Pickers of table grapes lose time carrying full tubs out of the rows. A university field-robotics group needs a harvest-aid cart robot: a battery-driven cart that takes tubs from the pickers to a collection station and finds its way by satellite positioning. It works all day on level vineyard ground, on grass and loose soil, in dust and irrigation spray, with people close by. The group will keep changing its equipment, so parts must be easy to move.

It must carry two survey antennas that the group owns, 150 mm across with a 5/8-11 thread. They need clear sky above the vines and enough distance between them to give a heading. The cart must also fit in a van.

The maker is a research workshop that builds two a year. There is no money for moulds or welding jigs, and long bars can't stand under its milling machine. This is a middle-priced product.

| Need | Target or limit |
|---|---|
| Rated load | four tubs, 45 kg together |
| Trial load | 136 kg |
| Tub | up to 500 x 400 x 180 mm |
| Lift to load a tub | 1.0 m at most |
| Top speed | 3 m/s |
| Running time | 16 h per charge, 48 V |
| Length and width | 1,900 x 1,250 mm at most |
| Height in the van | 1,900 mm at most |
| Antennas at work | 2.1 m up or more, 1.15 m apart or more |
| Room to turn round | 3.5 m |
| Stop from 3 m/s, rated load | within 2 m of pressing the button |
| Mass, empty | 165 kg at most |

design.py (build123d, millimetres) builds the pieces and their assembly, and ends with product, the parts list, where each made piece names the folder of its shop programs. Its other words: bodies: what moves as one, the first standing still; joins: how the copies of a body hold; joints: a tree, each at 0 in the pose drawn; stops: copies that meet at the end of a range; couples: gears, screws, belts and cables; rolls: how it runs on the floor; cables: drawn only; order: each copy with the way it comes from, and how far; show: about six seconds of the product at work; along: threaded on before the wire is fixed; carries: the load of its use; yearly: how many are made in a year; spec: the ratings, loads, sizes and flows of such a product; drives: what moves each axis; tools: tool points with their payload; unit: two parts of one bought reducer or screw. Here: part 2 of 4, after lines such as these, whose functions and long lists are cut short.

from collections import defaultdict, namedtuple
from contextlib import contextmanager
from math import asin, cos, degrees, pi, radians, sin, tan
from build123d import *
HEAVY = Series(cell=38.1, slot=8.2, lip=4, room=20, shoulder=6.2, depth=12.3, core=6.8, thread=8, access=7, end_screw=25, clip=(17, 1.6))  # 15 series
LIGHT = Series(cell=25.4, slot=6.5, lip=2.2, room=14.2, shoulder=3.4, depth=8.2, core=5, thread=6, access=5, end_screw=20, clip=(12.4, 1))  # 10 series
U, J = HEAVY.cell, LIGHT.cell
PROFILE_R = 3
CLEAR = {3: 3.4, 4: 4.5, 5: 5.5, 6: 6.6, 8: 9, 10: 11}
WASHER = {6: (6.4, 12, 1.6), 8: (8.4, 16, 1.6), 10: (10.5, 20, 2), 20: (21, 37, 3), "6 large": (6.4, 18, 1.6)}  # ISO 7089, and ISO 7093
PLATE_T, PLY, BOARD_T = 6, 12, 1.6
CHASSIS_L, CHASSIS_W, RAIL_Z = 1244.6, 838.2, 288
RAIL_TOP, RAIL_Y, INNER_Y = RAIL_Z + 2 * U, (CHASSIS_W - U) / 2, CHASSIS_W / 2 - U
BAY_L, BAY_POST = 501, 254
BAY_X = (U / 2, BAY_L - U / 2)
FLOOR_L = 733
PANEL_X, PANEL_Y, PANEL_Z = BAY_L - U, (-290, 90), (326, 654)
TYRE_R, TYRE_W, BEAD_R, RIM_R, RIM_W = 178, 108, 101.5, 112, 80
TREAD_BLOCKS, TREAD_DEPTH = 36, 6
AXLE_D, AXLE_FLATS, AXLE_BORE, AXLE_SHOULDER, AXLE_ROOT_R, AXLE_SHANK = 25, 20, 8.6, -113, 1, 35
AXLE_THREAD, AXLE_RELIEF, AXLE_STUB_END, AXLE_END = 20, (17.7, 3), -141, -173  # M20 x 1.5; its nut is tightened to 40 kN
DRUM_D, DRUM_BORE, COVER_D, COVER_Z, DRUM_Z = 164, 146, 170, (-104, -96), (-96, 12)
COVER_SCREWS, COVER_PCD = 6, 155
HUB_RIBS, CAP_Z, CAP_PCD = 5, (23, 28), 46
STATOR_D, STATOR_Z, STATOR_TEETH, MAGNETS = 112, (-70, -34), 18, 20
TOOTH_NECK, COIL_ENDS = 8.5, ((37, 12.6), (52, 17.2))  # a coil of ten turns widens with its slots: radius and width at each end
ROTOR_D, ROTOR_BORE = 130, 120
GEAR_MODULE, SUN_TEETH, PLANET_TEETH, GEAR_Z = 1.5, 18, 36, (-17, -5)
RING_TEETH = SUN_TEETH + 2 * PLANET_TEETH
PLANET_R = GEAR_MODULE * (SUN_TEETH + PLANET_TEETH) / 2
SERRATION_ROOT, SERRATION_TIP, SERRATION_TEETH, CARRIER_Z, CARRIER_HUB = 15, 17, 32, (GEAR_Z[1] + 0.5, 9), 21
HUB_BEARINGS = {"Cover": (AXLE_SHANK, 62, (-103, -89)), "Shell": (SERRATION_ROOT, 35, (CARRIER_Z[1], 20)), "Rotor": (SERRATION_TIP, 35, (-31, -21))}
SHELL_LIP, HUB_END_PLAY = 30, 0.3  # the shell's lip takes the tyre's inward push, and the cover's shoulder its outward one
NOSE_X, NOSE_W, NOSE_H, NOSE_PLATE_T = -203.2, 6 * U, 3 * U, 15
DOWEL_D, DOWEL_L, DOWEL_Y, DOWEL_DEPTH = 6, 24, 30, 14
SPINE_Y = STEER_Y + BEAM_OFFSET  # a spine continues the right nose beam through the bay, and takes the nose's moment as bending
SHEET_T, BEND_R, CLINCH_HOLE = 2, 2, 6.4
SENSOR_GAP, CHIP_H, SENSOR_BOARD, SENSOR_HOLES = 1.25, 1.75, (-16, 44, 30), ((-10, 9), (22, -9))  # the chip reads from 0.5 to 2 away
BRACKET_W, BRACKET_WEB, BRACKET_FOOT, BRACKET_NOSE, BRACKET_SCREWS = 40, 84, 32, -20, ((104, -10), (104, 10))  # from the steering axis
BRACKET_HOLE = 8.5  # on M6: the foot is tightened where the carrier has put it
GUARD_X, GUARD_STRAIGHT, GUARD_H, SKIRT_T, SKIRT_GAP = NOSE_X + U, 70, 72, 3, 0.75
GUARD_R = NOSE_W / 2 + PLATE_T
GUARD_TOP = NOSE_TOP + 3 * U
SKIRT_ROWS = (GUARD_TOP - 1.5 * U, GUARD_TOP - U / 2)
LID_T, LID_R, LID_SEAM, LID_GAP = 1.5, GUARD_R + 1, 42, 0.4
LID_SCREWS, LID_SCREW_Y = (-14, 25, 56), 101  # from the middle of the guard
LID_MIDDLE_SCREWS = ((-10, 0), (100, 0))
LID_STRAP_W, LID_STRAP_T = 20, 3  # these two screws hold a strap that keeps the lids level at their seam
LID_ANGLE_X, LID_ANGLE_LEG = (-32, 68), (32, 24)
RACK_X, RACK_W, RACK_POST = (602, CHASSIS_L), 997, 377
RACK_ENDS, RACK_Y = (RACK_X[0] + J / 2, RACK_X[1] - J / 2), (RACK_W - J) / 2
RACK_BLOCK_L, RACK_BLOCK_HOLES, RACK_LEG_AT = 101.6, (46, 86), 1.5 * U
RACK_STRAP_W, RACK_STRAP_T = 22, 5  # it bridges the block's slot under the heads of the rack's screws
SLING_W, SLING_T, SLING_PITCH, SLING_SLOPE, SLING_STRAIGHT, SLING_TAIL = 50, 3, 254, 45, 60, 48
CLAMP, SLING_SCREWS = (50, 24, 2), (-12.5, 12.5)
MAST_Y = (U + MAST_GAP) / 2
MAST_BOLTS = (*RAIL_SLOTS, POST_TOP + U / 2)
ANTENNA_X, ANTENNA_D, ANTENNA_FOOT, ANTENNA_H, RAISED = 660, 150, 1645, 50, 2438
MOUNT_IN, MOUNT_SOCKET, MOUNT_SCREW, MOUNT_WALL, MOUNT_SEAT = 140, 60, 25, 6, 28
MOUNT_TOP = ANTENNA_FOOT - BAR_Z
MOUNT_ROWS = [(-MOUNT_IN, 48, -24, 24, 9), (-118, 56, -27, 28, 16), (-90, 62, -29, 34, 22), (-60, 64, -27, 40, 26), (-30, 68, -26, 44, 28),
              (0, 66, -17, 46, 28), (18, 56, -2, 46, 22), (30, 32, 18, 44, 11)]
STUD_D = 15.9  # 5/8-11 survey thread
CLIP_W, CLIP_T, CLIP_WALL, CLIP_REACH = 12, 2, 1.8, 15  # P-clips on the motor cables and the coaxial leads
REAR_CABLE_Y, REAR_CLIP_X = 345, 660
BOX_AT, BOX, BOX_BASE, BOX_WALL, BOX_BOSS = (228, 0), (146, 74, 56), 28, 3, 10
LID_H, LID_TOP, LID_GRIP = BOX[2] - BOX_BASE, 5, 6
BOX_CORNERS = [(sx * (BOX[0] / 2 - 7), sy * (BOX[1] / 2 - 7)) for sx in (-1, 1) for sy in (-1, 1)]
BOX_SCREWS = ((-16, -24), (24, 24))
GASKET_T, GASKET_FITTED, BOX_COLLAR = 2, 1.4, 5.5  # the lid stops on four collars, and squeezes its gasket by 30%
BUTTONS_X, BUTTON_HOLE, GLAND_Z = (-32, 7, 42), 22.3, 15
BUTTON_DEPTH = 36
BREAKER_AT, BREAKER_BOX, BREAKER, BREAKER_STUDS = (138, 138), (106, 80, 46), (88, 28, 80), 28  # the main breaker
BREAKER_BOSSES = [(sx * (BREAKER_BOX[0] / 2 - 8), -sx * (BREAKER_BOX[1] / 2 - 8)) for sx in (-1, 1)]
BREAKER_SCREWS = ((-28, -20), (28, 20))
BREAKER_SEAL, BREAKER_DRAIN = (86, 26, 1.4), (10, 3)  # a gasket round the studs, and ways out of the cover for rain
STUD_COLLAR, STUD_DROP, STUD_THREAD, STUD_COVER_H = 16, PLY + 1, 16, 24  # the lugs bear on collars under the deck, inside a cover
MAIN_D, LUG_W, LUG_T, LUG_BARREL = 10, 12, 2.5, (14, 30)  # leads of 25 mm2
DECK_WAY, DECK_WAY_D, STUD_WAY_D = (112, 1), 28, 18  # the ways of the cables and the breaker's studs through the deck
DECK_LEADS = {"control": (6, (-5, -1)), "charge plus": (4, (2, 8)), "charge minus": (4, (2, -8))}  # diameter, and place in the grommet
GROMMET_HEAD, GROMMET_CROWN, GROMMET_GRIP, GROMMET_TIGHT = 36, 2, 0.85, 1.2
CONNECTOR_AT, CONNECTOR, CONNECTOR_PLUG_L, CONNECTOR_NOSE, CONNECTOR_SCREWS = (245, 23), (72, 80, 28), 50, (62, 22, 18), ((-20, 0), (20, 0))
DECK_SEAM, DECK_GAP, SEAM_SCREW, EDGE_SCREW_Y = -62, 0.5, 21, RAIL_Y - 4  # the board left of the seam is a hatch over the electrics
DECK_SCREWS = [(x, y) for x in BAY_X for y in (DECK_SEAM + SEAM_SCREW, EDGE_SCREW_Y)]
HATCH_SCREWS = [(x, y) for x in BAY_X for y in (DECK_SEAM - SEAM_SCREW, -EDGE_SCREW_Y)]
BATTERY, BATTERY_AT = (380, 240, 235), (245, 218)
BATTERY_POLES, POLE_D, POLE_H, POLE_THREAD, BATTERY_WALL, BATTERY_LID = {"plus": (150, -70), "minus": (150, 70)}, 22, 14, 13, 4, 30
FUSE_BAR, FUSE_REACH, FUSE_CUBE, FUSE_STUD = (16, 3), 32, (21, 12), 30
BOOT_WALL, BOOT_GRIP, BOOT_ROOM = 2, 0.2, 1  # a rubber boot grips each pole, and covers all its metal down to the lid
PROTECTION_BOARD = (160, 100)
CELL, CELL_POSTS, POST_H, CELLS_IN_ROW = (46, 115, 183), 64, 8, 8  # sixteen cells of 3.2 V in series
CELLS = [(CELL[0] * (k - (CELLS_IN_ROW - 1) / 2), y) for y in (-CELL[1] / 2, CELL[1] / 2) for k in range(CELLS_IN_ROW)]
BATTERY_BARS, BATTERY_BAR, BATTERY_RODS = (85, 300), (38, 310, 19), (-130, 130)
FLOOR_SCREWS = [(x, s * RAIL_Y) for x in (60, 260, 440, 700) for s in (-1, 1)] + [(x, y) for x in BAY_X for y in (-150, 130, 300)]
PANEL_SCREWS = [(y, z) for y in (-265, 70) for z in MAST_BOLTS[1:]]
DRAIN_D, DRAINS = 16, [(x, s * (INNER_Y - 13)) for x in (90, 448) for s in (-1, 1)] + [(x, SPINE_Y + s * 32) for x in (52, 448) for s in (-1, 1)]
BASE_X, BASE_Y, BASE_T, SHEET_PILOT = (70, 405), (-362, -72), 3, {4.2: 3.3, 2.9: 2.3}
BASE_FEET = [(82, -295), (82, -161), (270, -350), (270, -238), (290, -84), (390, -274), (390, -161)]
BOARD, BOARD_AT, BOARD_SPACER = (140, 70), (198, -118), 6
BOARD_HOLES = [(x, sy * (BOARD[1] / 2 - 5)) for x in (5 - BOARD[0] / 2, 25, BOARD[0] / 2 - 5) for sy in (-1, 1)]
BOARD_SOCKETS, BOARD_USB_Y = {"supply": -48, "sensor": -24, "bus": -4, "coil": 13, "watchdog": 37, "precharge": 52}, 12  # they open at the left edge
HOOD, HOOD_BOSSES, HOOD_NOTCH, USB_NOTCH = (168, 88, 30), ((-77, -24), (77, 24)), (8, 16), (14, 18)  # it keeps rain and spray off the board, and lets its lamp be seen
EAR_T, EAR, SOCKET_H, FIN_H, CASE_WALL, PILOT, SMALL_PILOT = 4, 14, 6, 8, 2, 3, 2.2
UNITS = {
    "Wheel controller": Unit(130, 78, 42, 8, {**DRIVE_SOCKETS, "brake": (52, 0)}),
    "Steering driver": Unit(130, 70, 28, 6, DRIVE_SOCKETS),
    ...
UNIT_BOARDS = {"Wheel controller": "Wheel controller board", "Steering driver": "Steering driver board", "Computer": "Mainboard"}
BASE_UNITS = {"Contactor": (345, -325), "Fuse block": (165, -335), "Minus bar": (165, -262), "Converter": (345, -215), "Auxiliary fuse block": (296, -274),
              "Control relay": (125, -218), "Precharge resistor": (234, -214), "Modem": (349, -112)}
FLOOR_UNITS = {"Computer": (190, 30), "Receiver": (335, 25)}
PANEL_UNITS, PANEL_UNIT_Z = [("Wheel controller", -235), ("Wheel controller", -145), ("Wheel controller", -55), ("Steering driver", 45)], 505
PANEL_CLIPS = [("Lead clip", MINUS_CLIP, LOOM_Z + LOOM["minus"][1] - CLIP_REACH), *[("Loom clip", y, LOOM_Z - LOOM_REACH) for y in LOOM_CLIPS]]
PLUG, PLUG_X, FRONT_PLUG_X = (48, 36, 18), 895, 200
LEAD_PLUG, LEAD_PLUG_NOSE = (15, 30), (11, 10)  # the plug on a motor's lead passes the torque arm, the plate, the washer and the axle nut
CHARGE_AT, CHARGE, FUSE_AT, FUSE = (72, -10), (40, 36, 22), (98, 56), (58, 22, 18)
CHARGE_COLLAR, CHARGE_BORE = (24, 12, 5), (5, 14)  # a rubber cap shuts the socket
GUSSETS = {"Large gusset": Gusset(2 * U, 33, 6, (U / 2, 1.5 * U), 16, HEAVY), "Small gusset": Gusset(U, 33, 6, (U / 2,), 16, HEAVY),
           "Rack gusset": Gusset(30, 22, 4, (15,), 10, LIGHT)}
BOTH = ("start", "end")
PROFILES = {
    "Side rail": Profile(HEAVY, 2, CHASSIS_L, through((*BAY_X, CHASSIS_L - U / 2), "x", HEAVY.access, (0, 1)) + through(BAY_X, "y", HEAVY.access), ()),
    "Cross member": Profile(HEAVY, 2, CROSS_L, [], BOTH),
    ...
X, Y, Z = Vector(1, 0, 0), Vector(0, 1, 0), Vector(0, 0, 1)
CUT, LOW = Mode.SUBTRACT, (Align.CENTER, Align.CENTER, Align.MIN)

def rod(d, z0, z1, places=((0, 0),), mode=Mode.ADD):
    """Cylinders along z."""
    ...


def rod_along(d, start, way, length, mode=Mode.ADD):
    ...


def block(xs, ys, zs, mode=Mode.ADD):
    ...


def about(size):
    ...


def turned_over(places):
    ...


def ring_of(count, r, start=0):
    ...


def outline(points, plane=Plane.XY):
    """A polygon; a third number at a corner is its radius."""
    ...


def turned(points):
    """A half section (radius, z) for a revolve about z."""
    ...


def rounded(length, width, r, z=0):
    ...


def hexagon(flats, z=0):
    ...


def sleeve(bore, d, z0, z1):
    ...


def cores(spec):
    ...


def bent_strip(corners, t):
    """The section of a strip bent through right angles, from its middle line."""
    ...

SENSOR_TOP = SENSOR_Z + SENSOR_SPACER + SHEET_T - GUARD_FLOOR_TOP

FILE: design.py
def make_sensor_bracket():
    web, top = BRACKET_WEB + SHEET_T / 2, SENSOR_TOP - SHEET_T / 2
    section = bent_strip([(BRACKET_NOSE, top), (web, top), (web, SHEET_T / 2), (BRACKET_WEB + BRACKET_FOOT, SHEET_T / 2)], SHEET_T)
    with BuildPart() as part:
        extrude(Plane.XZ * section, BRACKET_W / 2, both=True)
        rod(BRACKET_HOLE, 0, SHEET_T, BRACKET_SCREWS, CUT)
        rod(CLEAR[3], SENSOR_TOP - SHEET_T, SENSOR_TOP, turned_over(SENSOR_HOLES), CUT)
    return part.part


def make_sensor_board():
    with BuildPart() as part:
        block(SENSOR_BOARD[:2], about(SENSOR_BOARD[2]), (0, BOARD_T))
        rod(3.2, 0, BOARD_T, SENSOR_HOLES, CUT)
    return part.part


# ================================================================ chain guard
def make_guard_skirt():
    """Half of the skirt: its two ends lie at x = 0, and it wraps toward -x."""
    with BuildPart() as part:
        with BuildSketch():
            SlotCenterToCenter(2 * GUARD_STRAIGHT, 2 * (GUARD_R + SKIRT_T))
            SlotCenterToCenter(2 * GUARD_STRAIGHT, 2 * GUARD_R, mode=CUT)
            with Locations((-SKIRT_GAP, 0)):
                Rectangle(3 * GUARD_R, 3 * GUARD_R, align=(Align.MIN, Align.CENTER), mode=CUT)
        extrude(amount=GUARD_H)
        for z in SKIRT_ROWS:
            rod_along(CLEAR[8], (-U / 2, -2 * GUARD_R, z - GUARD_TOP + GUARD_H), Y, 4 * GUARD_R, CUT)
    return part.part


def guard_lid(side):
    with BuildPart() as part:
        with BuildSketch():
            SlotCenterToCenter(2 * GUARD_STRAIGHT, 2 * LID_R)
            with Locations((LID_SEAM + side * LID_GAP, 0)):
                Rectangle(3 * LID_R, 3 * LID_R, align=(Align.MIN if side > 0 else Align.MAX, Align.CENTER), mode=Mode.INTERSECT)
            with Locations(*[(x, s * LID_SCREW_Y) for x in LID_SCREWS for s in (-1, 1)]):
                Circle(CLEAR[5] / 2, mode=CUT)
            with Locations(*LID_MIDDLE_SCREWS):
                Circle(CLEAR[4] / 2, mode=CUT)
        extrude(amount=LID_T)
    return part.part


def make_front_lid():
    return guard_lid(-1)


def make_rear_lid():
    return guard_lid(1)


def make_lid_strap():
    front, rear = (Vector(p) for p in LID_MIDDLE_SCREWS)
    with BuildPart() as part:
        with BuildSketch():
            SlotCenterPoint((front + rear) / 2, rear, LID_STRAP_W)
        extrude(amount=LID_STRAP_T)
        rod(4, 0, LID_STRAP_T, LID_MIDDLE_SCREWS, CUT)  # M4
    return part.part


def lid_angle(side):
    """Its upright leg lies against the plate at y = 0, its top at z = 0; side is the sign of that plate's y."""
    half = SHEET_T / 2
    section = bent_strip([(-side * half, -LID_ANGLE_LEG[0]), (-side * half, -half), (-side * LID_ANGLE_LEG[1], -half)], SHEET_T)
    with BuildPart() as part:
        extrude(Plane.YZ.offset(LID_ANGLE_X[0]) * section, LID_ANGLE_X[1] - LID_ANGLE_X[0], dir=X)
        rod(CLINCH_HOLE, -SHEET_T, 0, [(x, side * (LID_SCREW_Y - NOSE_W / 2)) for x in LID_SCREWS], CUT)
        for x in about(U):
            rod_along(CLEAR[8], (x, 0, -U / 2), -Y * side, SHEET_T, CUT)
    return part.part


def make_left_lid_angle():
    return lid_angle(-1)


def make_right_lid_angle():
    return lid_angle(1)


# ================================================================ hub motor wheel
def tyre_section(crown, side, wall=0):
    """From bead to bead: a bulging wall, a round shoulder and a shallow crown."""
    bead, heel = (BEAD_R, RIM_W / 2 - 3 - wall), (RIM_R + 1, RIM_W / 2 - 3 - wall)
    belly, shoulder, edge = (139, side), (crown - 15, side - 6), (crown - 5, side - 20)
    other = lambda p: (p[0], -p[1])
    with BuildSketch(Plane.XZ) as section:
        with BuildLine():
            Polyline(other(heel), other(bead), bead, heel)
            ThreePointArc(edge, (crown, 0), other(edge))
            for way in (tuple, other):
                ThreePointArc(way(heel), way(belly), way(shoulder))
                ThreePointArc(way(shoulder), way((crown - 8.5, side - 12)), way(edge))
        make_face()
    return section.sketch


def make_tyre():
    r, w, base = TYRE_R, TYRE_W / 2, TYRE_R - TREAD_DEPTH
    rows = [((-9, 9), 0), ((13, 29), 0.5), ((-29, -13), 0.5), ((33, w), 0), ((-w, -33), 0)]
    carcass, hollow, band = tyre_section(base, w - 1.5), tyre_section(base - 6, w - 7.5, 6), tyre_section(r, w)
    knobs = []
    for span, shift in rows:
        with BuildPart() as knob:
            revolve(band, Axis.Z, 0.68 * 360 / TREAD_BLOCKS)
            rod(2 * r + 2, *span, mode=Mode.INTERSECT)
            rod(2 * r - 44, *span, mode=CUT)
        knobs += [Rot(0, 0, (k + shift - 0.34) * 360 / TREAD_BLOCKS) * knob.part for k in range(TREAD_BLOCKS)]
    with BuildPart() as part:
        revolve(carcass, Axis.Z)
        add(knobs)
        revolve(hollow, Axis.Z, mode=CUT)
    return part.part


def make_rim():
    w, wall = RIM_W / 2, 2.5
    outer = [(RIM_R, w), (RIM_R, w - 3), (BEAD_R, w - 3), (BEAD_R, 22), (94, 15)]
    inner = [(94 - wall, 16), (BEAD_R - wall, 23), (BEAD_R - wall, w - 2), (BEAD_R + 1, w)]
    flip = lambda points: [(r, -z) for r, z in points[::-1]]
    web = [(94 - wall, 2), (DRUM_D / 2, 2), (DRUM_D / 2, 6), (94 - wall, 6)]
    with BuildPart() as part:
        revolve(turned(outer + flip(outer) + flip(inner) + web + inner), Axis.Z)
        rod_along(8, (0, 91, 12), (0, -0.15, 1), 26)  # tyre valve
    return part.part


def make_hub_shell():
    r, bore, (z0, z1) = DRUM_D / 2, DRUM_BORE / 2, DRUM_Z
    _, outside, (_, face) = HUB_BEARINGS["Shell"]
    seat = [(SHELL_LIP / 2, CAP_Z[0]), (SHELL_LIP / 2, face + HUB_END_PLAY), (outside / 2, face + HUB_END_PLAY), (outside / 2, 6)]
    with BuildPart() as part:
        revolve(turned([(bore, z0), (COVER_D / 2, z0), (COVER_D / 2, z0 + 10), (r - 4, z0 + 14), (r - 4, -24), (r, -20), (r, z1 + 8, 3), (r - 8, z1 + 8), (r - 12, z1),
                        (32, z1), (29, CAP_Z[0]), *seat, (bore, 6)]), Axis.Z)
        for angle in range(0, 360, 360 // HUB_RIBS):
            extrude(outline([(28, z1 - 1), (r - 7, z1 - 1), (r - 7, z1 + 6), (28, 22)], Plane.XZ.rotated((0, 0, angle))), 5, both=True)
        rod(5, z0, z0 + 10, ring_of(COVER_SCREWS, COVER_PCD / 2), CUT)
        rod(3, CAP_Z[0] - 8, CAP_Z[0], ring_of(HUB_RIBS, CAP_PCD / 2), CUT)
    return part.part


def make_hub_cap():
    z0, z1 = CAP_Z
    with BuildPart() as part:
        revolve(turned([(0, z1 - 2), (19, z1 - 2), (19, z0), (28, z0), (28, z1, 1.5), (0, z1)]), Axis.Z)
        rod(CLEAR[3], z0, z1, ring_of(HUB_RIBS, CAP_PCD / 2), CUT)
    return part.part


def make_hub_cover():
    (z0, z1), (_, outside, (seat, mouth)) = COVER_Z, HUB_BEARINGS["Cover"]
    with BuildPart() as part:
        revolve(turned([(23.5, -111), (35, -111), (40, z0), (COVER_D / 2, z0, 2), (COVER_D / 2, z1), (DRUM_BORE / 2, z1), (DRUM_BORE / 2, z1 + 4), (69, z1 + 4), (69, z0 + 4),
                        (38, z0 + 4), (38, mouth), (outside / 2, mouth), (outside / 2, seat), (23.5, seat)]), Axis.Z)
        rod(CLEAR[5], z0, z1, ring_of(COVER_SCREWS, COVER_PCD / 2), CUT)
    return part.part


def make_axle_seal():
    """35 x 47 x 7; its lip is drawn into the axle that it presses on."""
    with BuildPart() as part:
        revolve(turned([(23.5, -104), (23.5, -111), (18.5, -111), (18.5, -108), (17.2, -106), (18.5, -104), (20, -104), (20, -109), (22, -109), (22, -104)]), Axis.Z)
    return part.part


def make_bearing_ring(seat, ring):
    """The balls and seals go with the outer ring."""
    bore, outside, faces = HUB_BEARINGS[seat]
    land = round(bore + 0.32 * (outside - bore), 1)
    return sleeve(bore, land, *faces) if ring == "inner" else sleeve(land + 0.1, outside, *faces)


def make_ring_gear():
    return sleeve(GEAR_MODULE * RING_TEETH + 0.4, DRUM_BORE, *GEAR_Z)  # drawn at its pitch circle


def make_planet_gear():
    return sleeve(12, GEAR_MODULE * PLANET_TEETH - 0.4, 0, GEAR_Z[1] - GEAR_Z[0])  # drawn at its pitch circle


def serration():
    """Its section at the planet carrier's inner face."""
    tips, roots = ring_of(SERRATION_TEETH, SERRATION_TIP / 2), ring_of(SERRATION_TEETH, SERRATION_ROOT / 2, 180 / SERRATION_TEETH)
    return outline([p for pair in zip(tips, roots) for p in pair], Plane.XY.offset(CARRIER_Z[0]))


def make_hub_axle():
    shank, collar, end = AXLE_SHANK / 2, HUB_BEARINGS["Cover"][2][1], AXLE_THREAD / 2
    relief, run_out = AXLE_RELIEF[0] / 2, AXLE_STUB_END - AXLE_RELIEF[1]
    journal, teeth = SERRATION_TIP / 2, serration()
    with BuildPart() as part:
        revolve(turned([(0, AXLE_SHOULDER), (shank, AXLE_SHOULDER), (shank, collar), (20, collar), (20, collar + 2), (15, collar + 2), (15, -32),
                        (11, -32), (11, -31), (journal, -31), (journal, CARRIER_Z[0]), (0, CARRIER_Z[0])]), Axis.Z)
        extrude(teeth, CARRIER_Z[1] - CARRIER_Z[0], dir=Z)
        rod(SERRATION_ROOT, CARRIER_Z[1], 21)
        with BuildSketch(Plane.XY.offset(AXLE_STUB_END)):
            Circle(AXLE_D / 2)
            Rectangle(2 * AXLE_D, AXLE_FLATS, mode=Mode.INTERSECT)
        extrude(amount=AXLE_SHOULDER - AXLE_STUB_END)
        fillet(part.faces().filter_by(Plane.XY).sort_by(Axis.Z)[1].inner_wires()[0].edges(), AXLE_ROOT_R)
        revolve(turned([(0, AXLE_END), (end - 1, AXLE_END), (end, AXLE_END + 1), (end, run_out), (relief, run_out + 1), (relief, AXLE_STUB_END), (0, AXLE_STUB_END)]), Axis.Z)
        rod(AXLE_BORE, AXLE_END, -76, mode=CUT)
        rod_along(AXLE_BORE, (0, 0, -82), X, 20, CUT)
    return part.part


def make_hub_stator():
    with BuildPart() as part:
        with BuildSketch(Plane.XY.offset(STATOR_Z[0])):
            Circle(STATOR_D / 2)
            Circle(STATOR_D / 2 - 3, mode=CUT)
            with PolarLocations(STATOR_D / 2, STATOR_TEETH, 180 / STATOR_TEETH):
                Rectangle(10, 3, mode=CUT)
            with PolarLocations(44, STATOR_TEETH):
                Rectangle(22, TOOTH_NECK)
            Circle(36)
            with PolarLocations(23, 6):
                Circle(5, mode=CUT)
            Circle(15, mode=CUT)
        extrude(amount=STATOR_Z[1] - STATOR_Z[0])
    return part.part


def make_hub_winding():
    z0, z1 = STATOR_Z
    with BuildPart() as coil:
        for r, width in COIL_ENDS:
            with BuildSketch(Plane.YZ.offset(r)):
                with Locations((0, (z0 + z1) / 2)):
                    RectangleRounded(width, z1 - z0 + 14, 5)
        loft(ruled=True)
        block((0, STATOR_D / 2), about(TOOTH_NECK), STATOR_Z, CUT)
    with BuildPart() as part:
        rod(82, z0 - 8, z0 - 4)  # the leads that join the coils
        rod(72, z0 - 8, z0 - 4, mode=CUT)
        with PolarLocations(0, STATOR_TEETH):
            add(coil.part)
    return part.part


def make_hall_board():
    z = STATOR_Z[0] - 8
    with BuildPart() as part:
        rod(110, z - BOARD_T, z)
        rod(56, z - BOARD_T, z, mode=CUT)
        block((-10, 60), about(120), (z - BOARD_T, z), CUT)
        with Locations((0, 0, z)):
            with PolarLocations(53.8, 3, 130, 180):
                Box(1.6, 4, 7, align=LOW)
    return part.part


def make_hub_rotor():
    r, bore = ROTOR_D / 2, ROTOR_BORE / 2
    with BuildPart() as part:
        revolve(turned([(bore, STATOR_Z[0] - 2), (r, STATOR_Z[0] - 2), (r, -19, 2), (9, -19), (9, -20.5), (17.5, -20.5), (17.5, -31), (21, -31), (21, -23), (bore, -23)]), Axis.Z)
        rod(GEAR_MODULE * SUN_TEETH - 0.4, -19, GEAR_Z[1])  # sun, drawn at its pitch circle
        rod(18, -20, GEAR_Z[1], mode=CUT)
        rod(14, -23, -19, ring_of(3, 36), CUT)
    return part.part


def make_hub_magnets():
    with BuildPart() as part:
        with BuildSketch(Plane.XY.offset(STATOR_Z[0])):
            Circle(ROTOR_BORE / 2)
            Circle(STATOR_D / 2 + 0.6, mode=CUT)
            with PolarLocations(STATOR_D / 2, MAGNETS):
                Rectangle(7, 2, mode=CUT)
        extrude(amount=STATOR_Z[1] - STATOR_Z[0])
    return part.part


def make_planet_carrier():
    teeth = serration()
    with BuildPart() as part:
        rod(102, CARRIER_Z[0], 2)
        rod(CARRIER_HUB, *CARRIER_Z)
        extrude(teeth, CARRIER_Z[1] - CARRIER_Z[0], dir=Z, mode=CUT)
        rod(11.94, GEAR_Z[0], 0, ring_of(3, PLANET_R))
        rod(18, GEAR_Z[0] - 1.2, GEAR_Z[0] - 0.1, ring_of(3, PLANET_R))
        rod(11.94, GEAR_Z[0] - 1, GEAR_Z[0], ring_of(3, PLANET_R))
    return part.part


# ================================================================ rack
SLING_BEND, SLING_FLAT, SLING_LEAN = PROFILE_R + SLING_T / 2, J - 2 * PROFILE_R, radians(SLING_SLOPE)
SLING_R = ((RACK_Y - SLING_FLAT) / 2 - SLING_BEND * sin(SLING_LEAN) - SLING_STRAIGHT * cos(SLING_LEAN)) / sin(SLING_LEAN)
SLING_SAG = (SLING_BEND + SLING_R) * (1 - cos(SLING_LEAN)) + SLING_STRAIGHT * sin(SLING_LEAN)


def sling_path():
    """The strap's middle line from the left tail: straights as a length, bends as (radius, angle to the left)."""
    r, flat = SLING_BEND, SLING_FLAT
    span = [(r, -SLING_SLOPE), SLING_STRAIGHT, (SLING_R, 2 * SLING_SLOPE), SLING_STRAIGHT, (r, -SLING_SLOPE)]
    return [SLING_TAIL - PROFILE_R, (r, -90), flat, *span, flat, *span, flat, (r, -90), SLING_TAIL - PROFILE_R]


def make_sling():
    """Its z = 0 is the top of the rails."""
    here, way = Vector(-(RACK_W + SLING_T) / 2, -SLING_TAIL), Y
    with BuildSketch() as section:
        with BuildLine() as middle:
            for step in sling_path():
                edge = JernArc(here, way, *step) if isinstance(step, tuple) else Line(here, here + way * step)
                here, way = edge @ 1, edge % 1
        trace(middle.line, SLING_T)
    with BuildPart() as part:
        extrude(Plane.YZ * section.sketch, SLING_W / 2, both=True)
        for x in SLING_SCREWS:
            rod(CLEAR[6], 0, SLING_T, [(x, 0)], CUT)
            for s in (-1, 1):
                rod_along(CLEAR[6], (x, s * RACK_W / 2, -J / 2), Y * s, SLING_T, CUT)
    return part.part


def make_rack_strap():
    span = RACK_BLOCK_HOLES[1] - RACK_BLOCK_HOLES[0]
    with BuildPart() as part:
        with BuildSketch():
            SlotCenterToCenter(span, RACK_STRAP_W)
            with GridLocations(span, 0, 2, 1):
                Circle(CLEAR[6] / 2, mode=CUT)
        extrude(amount=RACK_STRAP_T)
    return part.part


def make_sling_clamp():
    with BuildPart() as part:
        extrude(rounded(*CLAMP[:2], 3), CLAMP[2])
        rod(CLEAR[6], 0, CLAMP[2], [(x, 0) for x in SLING_SCREWS], CUT)
    return part.part


# ================================================================ antennas
def make_antenna_mount():
    """The bar comes in from -x; the antenna's axis is z."""
    with BuildPart() as part:
        for x, width, low, high, r in MOUNT_ROWS:
            with BuildSketch(Plane.YZ.offset(x)):
                with Locations((0, (low + high) / 2)):
                    RectangleRounded(width, high - low, r)
        loft()
        block((-MOUNT_IN, 50), about(90), (MOUNT_TOP, 70), CUT)
        block((-MOUNT_IN, MOUNT_SOCKET - MOUNT_IN), about(U + 0.5), (-U / 2 - 0.5, U / 2), CUT)
        rod(STUD_D + 0.7, 0, MOUNT_TOP, mode=CUT)
        rod(38, -40, MOUNT_TOP - MOUNT_SEAT, mode=CUT)
        rod(CLEAR[8], 0, 50, [(MOUNT_SCREW - MOUNT_IN, 0)], CUT)
        rod(15, U / 2 + MOUNT_WALL, 50, [(MOUNT_SCREW - MOUNT_IN, 0)], CUT)
    return part.part


ANTENNA_RIM, ANTENNA_SOCKET = 29, Vector(0, 48, 2)


def make_antenna_base():
    r = ANTENNA_D / 2
    with BuildPart() as part:
        revolve(turned([(0, 0), (26, 0), (52, 11, 20), (r, ANTENNA_RIM - 3), (r, ANTENNA_RIM), (r - 4, ANTENNA_RIM), (51, 14), (24, 4), (13, 4), (13, 24), (0, 24)]), Axis.Z)
        rod(STUD_D, 0, 20, mode=CUT)
        rod(12, ANTENNA_SOCKET.Z, 13, [(ANTENNA_SOCKET.X, ANTENNA_SOCKET.Y)])  # TNC socket
    return part.part


def make_antenna_radome():
    def dome(wall):
        r = ANTENNA_D / 2 - wall
        return turned([(0, ANTENNA_RIM), (r, ANTENNA_RIM), (r, ANTENNA_RIM + 8 - wall, 7 - wall), (34, ANTENNA_H - wall, 150), (0, ANTENNA_H - wall)])

    with BuildPart() as part:
        revolve(dome(0), Axis.Z)
        revolve(dome(2), Axis.Z, mode=CUT)
    return part.part


def make_antenna_element():
    with BuildPart() as part:
        rod(120, 24, 24 + BOARD_T)  # ground plane and amplifier
        rod(84, 24, 33)  # patch for the lower band
        rod(60, 24, 40)  # patch for the upper band
    return part.part


def make_cable_clip(screw, bundle, reach=CLIP_REACH):
    """The screw is on z, and the cable runs along x on its +y side."""
    centre = Vector(-CLIP_W / 2, reach, bundle / 2 + CLIP_WALL)
    with BuildPart() as part:
        block(about(CLIP_W), (-7, reach), (0, CLIP_T))
        rod_along(2 * centre.Z - 0.2, centre, X, CLIP_W)
        rod_along(bundle + 0.2, centre, X, CLIP_W, CUT)
        rod(CLEAR[screw], 0, CLIP_T, mode=CUT)
    return part.part


def make_grommet(hole, flange, wall, leads):
    """Its groove sits in a wall from z = 0 up; the leads, as diameter and place, pass a membrane at its foot."""
    with BuildPart() as part:
        rod(flange, -2, wall + 2)
        rod(flange, 0, wall, mode=CUT)
        rod(hole, 0, wall)
        rod(hole - 4, 1, wall + 2, mode=CUT)
        for d, place in leads:
            rod(d, -2, wall + 2, [place], CUT)
    return part.part


def make_deck_grommet():
    """Its neck sits in the deck from z = 0 up; it is hollow from below, and the leads pass its crown."""
    neck, lip, head, top = (DECK_WAY_D + GROMMET_TIGHT) / 2, DECK_WAY_D / 2 + 1.5, GROMMET_HEAD / 2, PLY + GROMMET_CROWN
    with BuildPart() as part:
        revolve(turned([(0, PLY - 2), (neck - 3, PLY - 2), (neck - 3, -2), (neck, -2), (lip, 0), (neck, 0), (neck, PLY), (head, PLY), (head, PLY + 1), (0, top)]), Axis.Z)
        for d, place in DECK_LEADS.values():
            rod(GROMMET_GRIP * d, -2, top, [place], CUT)
    return part.part


def make_tie(length, width):
    with BuildPart() as part:
        extrude(rounded(length + 2.4, width + 2.4, 1.6, -2.4), 4.8)
        block(about(length), about(width), about(4.8), CUT)
    return part.part


# ================================================================ plywood and boxes
def ears(unit):
    """The screw holes of a bought case."""
    x, y = (unit.length + EAR) / 2, unit.width / 2 - 9
    return [(-x, 0), (x, 0)] if unit.width < 60 else [(-x, -y), (x, y), (-x, y), (x, -y)]


def shifted(places, by):
    return [(x + by[0], y + by[1]) for x, y in places]


def unit_screws(units):
    return [p for name, place in units.items() for p in shifted(ears(UNITS[name]), place)]


FUSE_SCREWS, CHARGE_SCREWS = ((-18, 0), (18, 0)), ((0, -10), (0, 10))
REAR_CLIPS = [(REAR_CLIP_X, y) for y in about(2 * (REAR_CABLE_Y + CLIP_REACH))]
SINK_D = 13.6  # for ISO 10642 M6
BLIND_DEPTH, NOTCH_GAP, NOTCH_R = 10, 2, 6
# each panel as it lies on the router: outline x, outline y, countersunk holes, other holes by diameter, pilot holes from below, notches (middle, length, width)
Panel = namedtuple("Panel", "xs ys sunk holes blind notches", defaults=((), ()))
DECK = Panel((0, BAY_L), (DECK_SEAM + DECK_GAP / 2, CHASSIS_W / 2), DECK_SCREWS, {
    PILOT: shifted(BOX_SCREWS, BOX_AT) + shifted(BREAKER_SCREWS, BREAKER_AT) + shifted(FUSE_SCREWS, FUSE_AT) + shifted(CHARGE_SCREWS, CHARGE_AT),
    CLEAR[4]: shifted(BREAKER_BOSSES, BREAKER_AT),
    DECK_WAY_D: [DECK_WAY], STUD_WAY_D: shifted([(-BREAKER_STUDS, 0), (BREAKER_STUDS, 0)], BREAKER_AT)}, shifted([(y, x) for x, y in CONNECTOR_SCREWS], CONNECTOR_AT))

HATCH = Panel((0, BAY_L), (-CHASSIS_W / 2, DECK_SEAM - DECK_GAP / 2), HATCH_SCREWS, {})
FLOOR = Panel((0, FLOOR_L), about(CHASSIS_W), turned_over(FLOOR_SCREWS), {
    PILOT: turned_over(unit_screws(FLOOR_UNITS) + BASE_FEET + REAR_CLIPS), DRAIN_D: turned_over(DRAINS),
    CLEAR[8]: turned_over([(x, BATTERY_AT[1] + y) for x in BATTERY_BARS for y in BATTERY_RODS])})
PANEL = Panel(PANEL_Z, PANEL_Y, [(z, y) for y, z in PANEL_SCREWS], {
    PILOT: [p for name, y in PANEL_UNITS for p in shifted(ears(UNITS[name]), (PANEL_UNIT_Z, y))] + [(z, y) for _, y, z in PANEL_CLIPS],
    20: [(z, MAST_Y) for z in MAST_BOLTS[1:]]}, notches=[((RAIL_Z + U, SPINE_Y), 2 * (U + NOTCH_GAP), U + 2 * NOTCH_GAP)])
BASE_PILOTS = {SHEET_PILOT[4.2]: unit_screws(BASE_UNITS) + shifted(HOOD_BOSSES, BOARD_AT), SHEET_PILOT[2.9]: shifted(BOARD_HOLES, BOARD_AT)}


def plywood(panel):
    with BuildPart() as part:
        block(panel.xs, panel.ys, (0, PLY))
        fillet(part.edges().filter_by(Axis.Z), 2)
        with Locations(*[(x, y, PLY) for x, y in panel.sunk]):
            CounterSinkHole(CLEAR[6] / 2, SINK_D / 2, counter_sink_angle=90)
        for d, places in panel.holes.items():
            rod(d, 0, PLY, places, CUT)
        for place in panel.blind:
            rod(PILOT, 0, BLIND_DEPTH, [place], CUT)
        for middle, length, width in panel.notches:
            extrude(Pos(*middle) * rounded(length, width, NOTCH_R), PLY, mode=CUT)
    return part.part


def make_deck():
    return plywood(DECK)


def make_hatch():
    return plywood(HATCH)


def make_floor():
    return plywood(FLOOR)


def make_panel():
    return plywood(PANEL)


def make_base_plate():
    with BuildPart() as part:
        block(BASE_X, BASE_Y, (0, BASE_T))
        fillet(part.edges().filter_by(Axis.Z), 6)
        rod(CLEAR[4], 0, BASE_T, BASE_FEET, CUT)
        for d, places in BASE_PILOTS.items():
            rod(d, 0, BASE_T, places, CUT)
    return part.part


def make_battery_bar():
    with BuildPart() as part:
        block(about(BATTERY_BAR[0]), about(BATTERY_BAR[1]), (0, BATTERY_BAR[2]))
        rod(CLEAR[8], 0, BATTERY_BAR[2], [(0, y) for y in BATTERY_RODS], CUT)
    return part.part


def tray(length, width, height, bosses, floor=BOX_WALL):
    with BuildPart() as part:
        extrude(rounded(length, width, 6), height)
        extrude(rounded(length - 2 * BOX_WALL, width - 2 * BOX_WALL, 6 - BOX_WALL, floor), height, mode=CUT)
        rod(BOX_BOSS + 1, 0, height, bosses)
    return part.part


def make_button_box():
    shell = tray(*BOX[:2], BOX_BASE - GASKET_FITTED, BOX_CORNERS)
    with BuildPart() as part:
        add(shell)
        rod(BOX_COLLAR, 0, BOX_BASE, BOX_CORNERS)
        rod(SMALL_PILOT + 0.2, BOX_BASE - 14, BOX_BASE, BOX_CORNERS, CUT)
        rod(CLEAR[4], 0, BOX_WALL, BOX_SCREWS, CUT)
        rod_along(12.4, (-BOX[0] / 2, 0, GLAND_Z), X, BOX_WALL, CUT)
    return part.part


def make_lid_gasket():
    with BuildPart() as part:
        with BuildSketch():
            RectangleRounded(*BOX[:2], 6)
            Rectangle(BOX[0] - 2 * BOX_WALL, BOX[1] - 2 * BOX_WALL, mode=CUT)
            with Locations(*BOX_CORNERS):
                RectangleRounded(BOX_BOSS + 1, BOX_BOSS + 1, 4)
                Circle(BOX_COLLAR / 2 + 0.25, mode=CUT)
        extrude(amount=GASKET_T)
    return part.part


def make_button_lid():
    """Its outer face is z = 0."""
    shell = tray(*BOX[:2], LID_H, BOX_CORNERS, LID_TOP)
    with BuildPart() as part:
        add(shell)
        rod(CLEAR[3], 0, LID_H, BOX_CORNERS, CUT)
        rod(6.5, 0, LID_H - LID_GRIP, BOX_CORNERS, CUT)
        rod(BUTTON_HOLE, 0, LID_TOP, [(x, 0) for x in BUTTONS_X], CUT)
    return part.part


def make_breaker_cover():
    """Its top is z = 0."""
    length, width, height = BREAKER_BOX
    shell = tray(length, width, height, turned_over(BREAKER_BOSSES))
    with BuildPart() as part:
        add(shell)
        extrude(rounded(length + 4, width + 4, 6), BOX_WALL)
        block(about(BREAKER[0] + 1), about(BREAKER[1] + 1), (0, BOX_WALL), CUT)
        rod(3.4, height - 17, height, turned_over(BREAKER_BOSSES), CUT)
        with Locations(*[(x, -width / 2, height) for x in about(length / 3)]):
            Box(BREAKER_DRAIN[0], 4 * BOX_WALL, 2 * BREAKER_DRAIN[1], mode=CUT)
    return part.part


def make_stud_cover():
    """It hangs under the deck on the breaker cover's screws; the two leads leave by notches in its rim."""
    shell = tray(*BREAKER_BOX[:2], STUD_COVER_H, BREAKER_BOSSES)
    with BuildPart() as part:
        add(shell)
        rod(CLEAR[4], 0, STUD_COVER_H, BREAKER_BOSSES, CUT)
        with BuildSketch(Plane.XZ.offset(BREAKER_BOX[1] / 2)):
            with Locations(*[(x, STUD_COVER_H) for x in about(2 * BREAKER_STUDS)]):
                SlotCenterToCenter(2 * (STUD_DROP - PLY) + MAIN_D, MAIN_D + 0.4, rotation=90)
        extrude(amount=-BOX_WALL, mode=CUT)
    return part.part


def make_board_hood():
    """Its top is z = 0; the leads leave by notches in its rim."""
    length, width, height = HOOD
    shell = tray(length, width, height, turned_over(HOOD_BOSSES))
    with BuildPart() as part:
        add(shell)
        rod(CLEAR[4], 0, height, turned_over(HOOD_BOSSES), CUT)
        with Locations(*[(x, width / 2, height) for x in BOARD_SOCKETS.values()]):
            Box(HOOD_NOTCH[0], 4 * BOX_WALL, 2 * HOOD_NOTCH[1], mode=CUT)
        with Locations((-length / 2, -BOARD_USB_Y, height)):
            Box(4 * BOX_WALL, USB_NOTCH[0], 2 * USB_NOTCH[1], mode=CUT)
    return part.part


# ================================================================ electrics
def make_interface_board():
    with BuildPart() as part:
        block(about(BOARD[0]), about(BOARD[1]), (0, BOARD_T))
        rod(3.2, 0, BOARD_T, BOARD_HOLES, CUT)
    return part.part


def make_unit(name):
    unit = UNITS[name]
    with BuildPart() as part:
        extrude(rounded(unit.length + 2 * EAR, unit.width, 4), EAR_T)
        extrude(rounded(unit.length, unit.width, 28 if name == "Contactor" else 4), unit.height)
        for k in range(unit.fins):
            y = (k - (unit.fins - 1) / 2) * (unit.width - 8) / unit.fins
            block(about(unit.length - 46), (y - 2.5, y + 2.5), (unit.height - FIN_H, unit.height), CUT)
        if name in UNIT_BOARDS:
            block(about(unit.length - 2 * CASE_WALL), about(unit.width - 2 * CASE_WALL), (CASE_WALL, unit.height - FIN_H - CASE_WALL), CUT)
            rod_along(3, (unit.length / 2, 0, 3 * EAR_T), -X, CASE_WALL, CUT)  # breather with a membrane
        rod(12, unit.height, unit.height + SOCKET_H, unit.sockets.values())
        rod(CLEAR[4], 0, EAR_T, ears(unit), CUT)
    return part.part


def make_driver_board(name):
    """A three-phase bridge along one edge, the link capacitors, and a microcontroller."""
    unit = UNITS[name]
    top = CASE_WALL + BOARD_T
    with BuildPart() as part:
        extrude(rounded(unit.length - 4 * CASE_WALL, unit.width - 4 * CASE_WALL, 2, CASE_WALL), BOARD_T)
        with Locations((0, unit.width / 4, top)):
            with GridLocations(16, 0, 6, 1):
                Box(10, 15, 4.5, align=LOW)
        rod(16, top, unit.height - FIN_H - 2 * CASE_WALL, [(x, -unit.width / 5) for x in (-40, -20, 0)])
        with Locations((32, -unit.width / 5, top)):
            Box(12, 12, 1.5, align=LOW)
    return part.part


def make_mainboard():
    """The processor's spreader reaches the finned top of the case."""
    unit, top = UNITS["Computer"], CASE_WALL + BOARD_T
    with BuildPart() as part:
        extrude(rounded(unit.length - 4 * CASE_WALL, unit.width - 4 * CASE_WALL, 2, CASE_WALL), BOARD_T)
        block(about(36), about(36), (top, unit.height - FIN_H - CASE_WALL))
        block((-45, -25), about(70), (top, top + 5))  # memory
        block((-20, 22), (26, 48), (top, top + 4))  # disk
    return part.part


def make_battery():
    """The pack's case with its lid, whose clips hold the protection board."""
    length, width, height = BATTERY
    ceiling, (board_l, board_w) = height - BATTERY_WALL, PROTECTION_BOARD
    with BuildPart() as part:
        extrude(rounded(length, width, 5), height)
        extrude(rounded(length + 4, width + 4, 7, height - BATTERY_LID), BATTERY_LID)
        extrude(rounded(length - 2 * BATTERY_WALL, width - 2 * BATTERY_WALL, 1, BATTERY_WALL), ceiling - BATTERY_WALL, mode=CUT)
        rod(POLE_D, height, height + POLE_H, BATTERY_POLES.values())
        rod(8, height + POLE_H - POLE_THREAD, height + POLE_H, BATTERY_POLES.values(), CUT)  # M8
        rod(6, ceiling, height, [(-length / 3, 0)], CUT)  # vent
        block(about(board_l + 6), about(board_w + 6), (ceiling - 5, ceiling))
        block(about(board_l), about(board_w), (ceiling - BOARD_T, ceiling), CUT)
        block(about(board_l - 6), about(board_w - 6), (ceiling - 5, ceiling), CUT)
    return part.part


def make_battery_cells():
    """Two rows of cells, with the links that join them in series."""
    top = BATTERY_WALL + CELL[2]
    links = [(CELLS[k][0] + CELL[0] / 2, s * (CELL[1] + (-1) ** k * CELL_POSTS) / 2) for s in (-1, 1) for k in range(CELLS_IN_ROW - 1)]
    with BuildPart() as part:
        with BuildSketch(Plane.XY.offset(BATTERY_WALL)):
            with Locations(*CELLS):
                RectangleRounded(CELL[0] - 1, CELL[1] - 1, 4)
        extrude(amount=CELL[2])
        rod(16, top, top + POST_H, [(x, y + post) for x, y in CELLS for post in about(CELL_POSTS)])
        with BuildSketch(Plane.XY.offset(top + POST_H)):
            with Locations(*links):
                SlotCenterToCenter(CELL[0], 18)
            with Locations((CELLS[0][0], 0)):
                SlotCenterToCenter(CELL[1] - CELL_POSTS, 18, rotation=90)
        extrude(amount=2)
    return part.part


def make_protection_board():
    """It hangs under the battery's lid, with its switches on a heat sink."""
    z = BATTERY[2] - BATTERY_WALL - BOARD_T
    with BuildPart() as part:
        extrude(rounded(*PROTECTION_BOARD, 3, z), BOARD_T)
        block((0, 70), about(90), (z - 10, z))
    return part.part


def make_fuse_holder():
    """It lies on the pole at z = 0, and its stud stands toward +y."""
    width, thick = FUSE_BAR
    with BuildPart() as part:
        with BuildSketch():
            SlotCenterPoint((0, FUSE_REACH / 2), (0, FUSE_REACH), width)
            with Locations((0, FUSE_REACH)):
                RectangleRounded(FUSE_CUBE[0], FUSE_CUBE[0], 3)
            Circle(WASHER[8][0] / 2, mode=CUT)
        extrude(amount=thick)
        rod(8, thick, FUSE_STUD, [(0, FUSE_REACH)])  # M8
    return part.part


def make_terminal_fuse():
    with BuildPart() as part:
        extrude(rounded(FUSE_CUBE[0], FUSE_CUBE[0], 3), FUSE_CUBE[1])
        rod(WASHER[8][0], 0, FUSE_CUBE[1], mode=CUT)
    return part.part


def make_boot(lug_y, lug_z, tallest):
    """The pole's top is z = 0. A lug lies lug_y from the pole, behind a fuse, or on the pole itself; its lead leaves toward +y by a slit."""
    end, ceiling, lead_z = lug_y + LUG_BARREL[1] + BOOT_ROOM, tallest + BOOT_ROOM, lug_z + MAIN_D / 2

    def plan(wall):
        with BuildSketch(Plane.XY.offset(-POLE_H)) as sketch:
            Circle(POLE_D / 2 - BOOT_GRIP + wall)
            Rectangle(LUG_W + BOOT_ROOM + 2 * wall, end + wall, align=(Align.CENTER, Align.MIN))
            if lug_y:
                Rectangle(FUSE_BAR[0] + BOOT_ROOM + 2 * wall, lug_y, align=(Align.CENTER, Align.MIN))
                with Locations((0, lug_y)):
                    RectangleRounded(*[FUSE_CUBE[0] + BOOT_ROOM + 2 * wall] * 2, 3 + wall)
        return sketch.sketch

    with BuildPart() as part:
        extrude(plan(BOOT_WALL), POLE_H + ceiling + BOOT_WALL)
        extrude(plan(0), POLE_H + ceiling, mode=CUT)
        rod_along(MAIN_D, (0, end, lead_z), Y, BOOT_WALL, CUT)
        block(about(MAIN_D - 2 * BOOT_GRIP), (end, end + BOOT_WALL), (-POLE_H, lead_z), CUT)
    return part.part


def make_breaker():
    length, width, height = BREAKER
    with BuildPart() as part:
        block(about(length), about(width), (0, height))
        block(about(length - 16), about(54), (0, EAR_T))
        block((-34, 34), about(width - 8), (height - 3, height), CUT)
        block((4, 20), about(14), (height - 3, height + 6))
        extrude(rounded(*BREAKER_SEAL[:2], 2), BREAKER_SEAL[2], mode=CUT)
        rod(CLEAR[4], 0, EAR_T, BREAKER_SCREWS, CUT)
    return part.part


def make_breaker_gasket():
    """It is drawn into the deck that it presses on."""
    with BuildPart() as part:
        extrude(rounded(*BREAKER_SEAL[:2], 2, BREAKER_SEAL[2]), -1.25 * BREAKER_SEAL[2])
        rod(STUD_COLLAR, -1, BREAKER_SEAL[2], [(x, 0) for x in about(2 * BREAKER_STUDS)], CUT)
    return part.part


def make_breaker_stud():
    with BuildPart() as part:
        rod(STUD_COLLAR, -STUD_DROP, BREAKER_SEAL[2])
        rod(8, -STUD_DROP - STUD_THREAD, -STUD_DROP)  # M8
    return part.part


def make_cable_lug():
    """Its face is z = 0, and its barrel points along +y."""
    with BuildPart() as part:
        rod(STUD_COLLAR, 0, LUG_T)
        block(about(LUG_W), (0, LUG_BARREL[0] + 2), (0, LUG_T))
        rod_along(MAIN_D - 0.6, (0, LUG_BARREL[0], MAIN_D / 2), Y, LUG_BARREL[1] - LUG_BARREL[0])
        rod(WASHER[8][0], 0, LUG_T, mode=CUT)
    return part.part


def small_case(size, holes, d, head, seat):
    with BuildPart() as part:
        extrude(rounded(*size[:2], 3), size[2])
        chamfer(part.edges().group_by(Axis.Z)[-1], 2)
        rod(d, 0, size[2], holes, CUT)
        rod(head, seat, size[2], holes, CUT)
    return part.part


def charge_mouth(grown):
    """The outline of the collar on the socket's front face."""
    return Plane((-CHARGE[0] / 2, 0, CHARGE[2] / 2), Y, -X) * rounded(CHARGE_COLLAR[0] + 2 * grown, CHARGE_COLLAR[1] + 2 * grown, 4 + grown)


def make_charge_socket():
    """It opens sideways, toward -x, and its two contacts lie deep in bores that no finger enters."""
    case = small_case(CHARGE, CHARGE_SCREWS, CLEAR[4], 9, EAR_T)
    with BuildPart() as part:
        add(case)
        extrude(charge_mouth(0), CHARGE_COLLAR[2])
        for y in about(CHARGE_COLLAR[0] / 2):
            rod_along(CHARGE_BORE[0], (-CHARGE[0] / 2 - CHARGE_COLLAR[2], y, CHARGE[2] / 2), X, CHARGE_BORE[1], CUT)
    return part.part


def make_charge_cap():
    """It is drawn into the collar that it grips."""
    with BuildPart() as part:
        extrude(charge_mouth(BOOT_WALL), CHARGE_COLLAR[2] + BOOT_WALL)
        extrude(charge_mouth(-BOOT_GRIP), CHARGE_COLLAR[2], mode=CUT)
    return part.part


def make_charge_fuse():
    return small_case(FUSE, FUSE_SCREWS, CLEAR[4], 9, EAR_T)


def make_motor_plug():
    """The fixed half; it opens toward +y."""
    case = small_case(PLUG, [(0, 0)], CLEAR[6], 12, PLATE_T)
    with BuildPart() as part:
        add(case)
        rod_along(LEAD_PLUG_NOSE[0], (0, PLUG[1] / 2, PLUG[2] / 2), -Y, LEAD_PLUG_NOSE[1], CUT)
    return part.part


def make_lead_plug():
    """Its shoulder is z = 0."""
    r, length, nose, reach = LEAD_PLUG[0] / 2, LEAD_PLUG[1], LEAD_PLUG_NOSE[0] / 2 - 0.05, LEAD_PLUG_NOSE[1] - 0.5
    with BuildPart() as part:
        revolve(turned([(0, -reach), (nose - 0.5, -reach), (nose, 0.5 - reach), (nose, 0), (r, 0), (r, length - 10), (r - 2.5, length), (0, length)]), Axis.Z)
    return part.part


def make_deck_socket():
    """It opens toward +y."""
    case, (width, reach, height) = small_case(CONNECTOR, CONNECTOR_SCREWS, CLEAR[4], 9, EAR_T), CONNECTOR_NOSE
    with BuildPart() as part:
        add(case)
        with Locations((0, CONNECTOR[1] / 2, CONNECTOR[2] / 2)):
            Box(width + 0.2, 2 * reach + 1, height + 0.2, mode=CUT)
    return part.part


def make_deck_plug():
    """Its shoulder is y = 0."""
    width, reach, height = CONNECTOR_NOSE
    with BuildPart() as part:
        block(about(CONNECTOR[0]), (0, CONNECTOR_PLUG_L), about(CONNECTOR[2] - 2))
        fillet(part.edges().filter_by(Axis.Y), 3)
        block(about(width), (-reach, 0), about(height))
        chamfer(part.edges().group_by(Axis.Y)[0], 1)
    return part.part


def make_button(head):
    with BuildPart() as part:
        revolve(turned([(0, -BUTTON_DEPTH), (10, -BUTTON_DEPTH), (10, -16), (11, -16), (11, 0), (14.5, 0), *head]), Axis.Z)
    return part.part


MUSHROOM = [(14.5, 6), (12, 6), (12, 13), (20, 15), (20, 23, 4), (0, 26)]
FLUSH = [(14.5, 7, 1), (11.5, 7), (11.5, 9, 1), (0, 9)]


def make_gland():
    with BuildPart() as part:
        rod(12, -8, 22)
        extrude(hexagon(15), 3.5)
        revolve(turned([(0, 5.5), (8.4, 5.5), (8.4, 16), (6, 22), (0, 22)]), Axis.Z)
        rod(6.2, -8, 22, mode=CUT)
    return part.part


# ================================================================ standard parts
HEADS = {"ISO7380": {3: (5.7, 1.65, 2), 4: (7.6, 2.2, 2.5), 5: (9.5, 2.75, 3), 6: (10.5, 3.3, 4), 8: (14, 4.4, 5)}, "ISO4762": {3: (5.5, 3, 2.5), 6: (10, 6, 5), 8: (13, 8, 6)},
         "ISO10642": {6: (13.44, 3.72, 4), 8: (17.92, 4.96, 5)}, "ISO4026": {6: (6, 0, 3)}, "TAPPING": {2.9: (5.5, 2.4, 1.8), 4.2: (8, 3.5, 2.6)}}


def make_screw(standard, d, length):
    head, high, key = HEADS[standard][d]
    r, h = d / 2, head / 2
    tip = [(0, -length), (0.1 * d, -length), (r, 0.8 * d - length)] if standard == "TAPPING" else [(0, -length), (r - 0.6, -length), (r, 0.6 - length)]
    shape = {"ISO7380": [(r, 0), (h, 0), (h, 0.3 * high), (0.72 * h, 0.75 * high), (0.42 * h, high), (0, high)],
             "ISO4762": [(r, 0), (h, 0), (h, 0.9 * high), (0.9 * h, high), (0, high)],
             "ISO10642": [(r, -high), (h, 0), (0, 0)], "ISO4026": [(r, 0), (0, 0)],
             "TAPPING": [(r, 0), (h, 0), (h, 0.58 * high), (0.65 * h, high), (0, high)]}[standard]
    with BuildPart() as part:
        revolve(turned(tip + shape), Axis.Z)
        extrude(hexagon(key, shape[-1][1]), -0.55 * key, mode=CUT)
    return part.part


def make_bolt(d, length, flats, high):
    with BuildPart() as part:
        rod(d, -length, 0)
        extrude(hexagon(flats), high)
    return part.part


def make_nut(d, flats, high):
    with BuildPart() as part:
        extrude(hexagon(flats), high)
        revolve(turned([(d / 2, 0), (flats / 2, 0), (flats, flats * 0.29), (flats, high - flats * 0.29), (flats / 2, high), (d / 2, high)]) if high > 0.58 * flats else
                turned([(d / 2, 0), (flats / 2, 0), (0.58 * flats, 0.06 * flats), (0.58 * flats, high - 0.06 * flats), (flats / 2, high), (d / 2, high)]), Axis.Z, mode=Mode.INTERSECT)
    return part.part


def make_lock_nut(d, flats, high, whole):
    nut = make_nut(d, flats, high)
    with BuildPart() as part:
        add(nut)
        revolve(turned([(d / 2, high), (0.47 * flats, high), (0.4 * flats, whole), (d / 2, whole)]), Axis.Z)
    return part.part


def make_end_clip(series):
    """It lies under the head of an end screw and spreads its pull over the slot's lips; its wings are left off."""
    size, thick = series.clip
    with BuildPart() as part:
        extrude(rounded(size, size, 1), thick)
        rod(WASHER[series.thread][0], 0, thick, mode=CUT)
    return part.part


def make_washer(d):
    bore, outside, thick = WASHER[d]
    return sleeve(bore, outside, 0, thick)


def make_clinch_nut():
    with BuildPart() as part:
        rod(8.7, 0, 2)
        rod(6.4, -0.9, 0)
        rod(5, -0.9, 2, mode=CUT)
    return part.part


def make_dowel():
    with BuildPart() as part:
        rod(DOWEL_D, 0, DOWEL_L)
        chamfer(part.edges().filter_by(GeomType.CIRCLE), 0.6)
    return part.part


def make_rod(d, z0, z1):
    with BuildPart() as part:
        rod(d, z0, z1)
    return part.part


# a sprung ball in each T-nut presses on the slot's floor, so the nut stays where it is pushed, in upright slots too
# series, thread, ends from the thread, width, thickness
T_NUTS = {"T-nut M8": (HEAVY, 8, (-7, 13), 18, 5.5), "T-nut M6": (HEAVY, 6, (-7, 13), 18, 5.5), "Rack T-nut": (LIGHT, 6, (-5, 11), 12.6, 3.4)}


def make_t_nut(name):
    """It bears on the slot's lips at z = 0, and the slot runs along x."""
    s, d, (start, end), width, thick = T_NUTS[name]
    foot, ball = s.room / 2 - (s.lip + thick - s.shoulder) - 0.4, s.depth - s.lip - thick + 0.2
    half = [(width / 2, 0), (width / 2, width / 2 - foot - thick), (foot, -thick)]
    with BuildPart() as part:
        extrude(outline(half + [(-y, z) for y, z in half[::-1]], Plane.YZ.offset(start)), end - start, dir=X)
        rod(d, -thick, 0, mode=CUT)
        with Locations((end - ball - 1, 0, 0.2 - thick)):
            Sphere(ball)
    return part.part


# ================================================================ where every copy stands, in the order of assembly
COPIES, BODIES, ORDER, JOINS, PRELOADED = defaultdict(list), defaultdict(list), [], [], {}
OPEN_GROUPS, ON_BODY = [ORDER], ["frame"]


def at(origin, z=Z, x=None):
    return Plane(Vector(origin), x_dir=x, z_dir=z).location


def copy_of(piece, place, body=None):
    COPIES[piece].append(place)
    name = f"{piece}-{len(COPIES[piece])}"
    BODIES[body or ON_BODY[-1]].append(name)
    return name


def step(names, way, travel, then=None):
    """Seen from its place, it leaves along way, and then by a second move if it needs one."""
    if then:
        return {"put": names, "path": [list(way.normalized() * travel), list(then)]}
    return {"put": names, "from": list(way.normalized()), "travel": travel}


def put(names, way=Z, travel=60, then=None):
    names = [names] if isinstance(names, str) else names
    OPEN_GROUPS[-1].append(step([f"@{n}" if n in PRELOADED else n for n in names], way, travel, then))
    return names


def put_in_place(name, how):
    OPEN_GROUPS[-1].append({"put": [name], "in_place": how})
    return name


@contextmanager
def group(name, way, travel, body=None, then=None):
    """What is built aside, and then put on from that way."""
    OPEN_GROUPS.append([])
    ON_BODY.append(body or ON_BODY[-1])
    yield
    ON_BODY.pop()
    ORDER.append({"group": name, "steps": OPEN_GROUPS.pop()})
    put(f"@{name}", way, travel, then)


def screws(piece, points, out, washer=None, clear=5, then=None):
    """Screws whose heads bear on the points and look along out."""
    if washer:
        put([copy_of(f"Washer M{washer}", at(p, out)) for p in points], out, 10)
        points = [p + out * WASHER[washer][2] for p in points]
    return put([copy_of(piece, at(p, out)) for p in points], out, float(piece.rpartition("x")[2]) + clear, then)


def nuts(piece, points, out, washer=None):
    if washer:
        put([copy_of(f"Washer M{washer}", at(p, out)) for p in points], out, 35)
        points = [p + out * WASHER[washer][2] for p in points]
    return put([copy_of(piece, at(p, out)) for p in points], out, 30)


Host = namedtuple("Host", "spec along steps nuts body")


def profile(piece, start, along, up=Z, end_fasteners=BOTH):
    """A profile, loaded aside with its T-nuts and end fasteners. The head of an end fastener slides in the slot of the mating profile."""
    spec, place = PROFILES[piece], at(start, along, up.cross(along))
    name, s = copy_of(piece, place), spec.series
    steps = [{"put": [name]}]
    for end in (e for e in spec.tapped if e in end_fasteners):
        z, out = (-s.lip, -along) if end == "start" else (spec.length + s.lip, along)
        heads = [(place * Pos(x, y, z)).position for x, y in cores(spec)]
        steps.append(step([copy_of(f"End clip M{s.thread}", at(p, out, up)) for p in heads], out, 10))
        steps.append(step([copy_of(f"Button screw M{s.thread}x{s.end_screw}", at(p + out * s.clip[1], out)) for p in heads], out, s.end_screw + 5))
    PRELOADED[name] = Host(spec, along, steps, [], ON_BODY[-1])
    ORDER.append({"group": name, "steps": steps})
    return name


def t_nuts(name, points, out, piece):
    """T-nuts behind the lips of a profile's face; the points lie on that face."""
    host = PRELOADED[name]
    if not host.nuts:
        host.steps.insert(1, step(host.nuts, host.along, host.spec.length + 10))
    host.nuts.extend(copy_of(piece, at(p - out * host.spec.series.lip, out, host.along), host.body) for p in points)


def slot_screws(piece, host, points, out, grip, **way_in):
    """Screws through grip into T-nuts; without a host, the nuts are in their slot already."""
    if host:
        light = PRELOADED[host].spec.series is LIGHT
        t_nuts(host, points, out, "Rack T-nut" if light else "T-nut M8" if "M8" in piece else "T-nut M6")
    return screws(piece, [p + out * grip for p in points], out, **way_in)


def gusset(piece, corner, host_a, a, host_b, b, outside, long_screw=None):
    """One leg lies along a on host_a, the other along b on host_b, or on long screws through it; its screws are brought in from outside."""
    g = GUSSETS[piece]
    put(copy_of(piece, at(corner, a.cross(b), a)), a + b, 30)
    for host, along, out, length in ((host_a, a, b, g.screw), (None if long_screw else host_b, b, a, long_screw or g.screw)):
        slot_screws(f"Button screw M{g.series.thread}x{length}", host, [corner + along * h for h in g.holes], out, g.wall, clear=g.leg - 10, then=outside * 100)


def on(place, points, z=0):
    return [(place * Pos(x, y, z)).position for x, y in points]


SIDES = (-1, 1)

# The nuts on bolts and axles have nylon inserts, and the mast's clamp screws a nylon patch; the other screws in metal are set with thread locker
# ---------------------------------------------------------------- chassis ladder and bay frame
rails = {s: profile("Side rail", (0, s * RAIL_Y, RAIL_Z + U), X) for s in SIDES}
put(list(rails.values()))
bay_member = profile("Mast cross member", (BAY_X[1], -INNER_Y, RAIL_Z + U), Y)
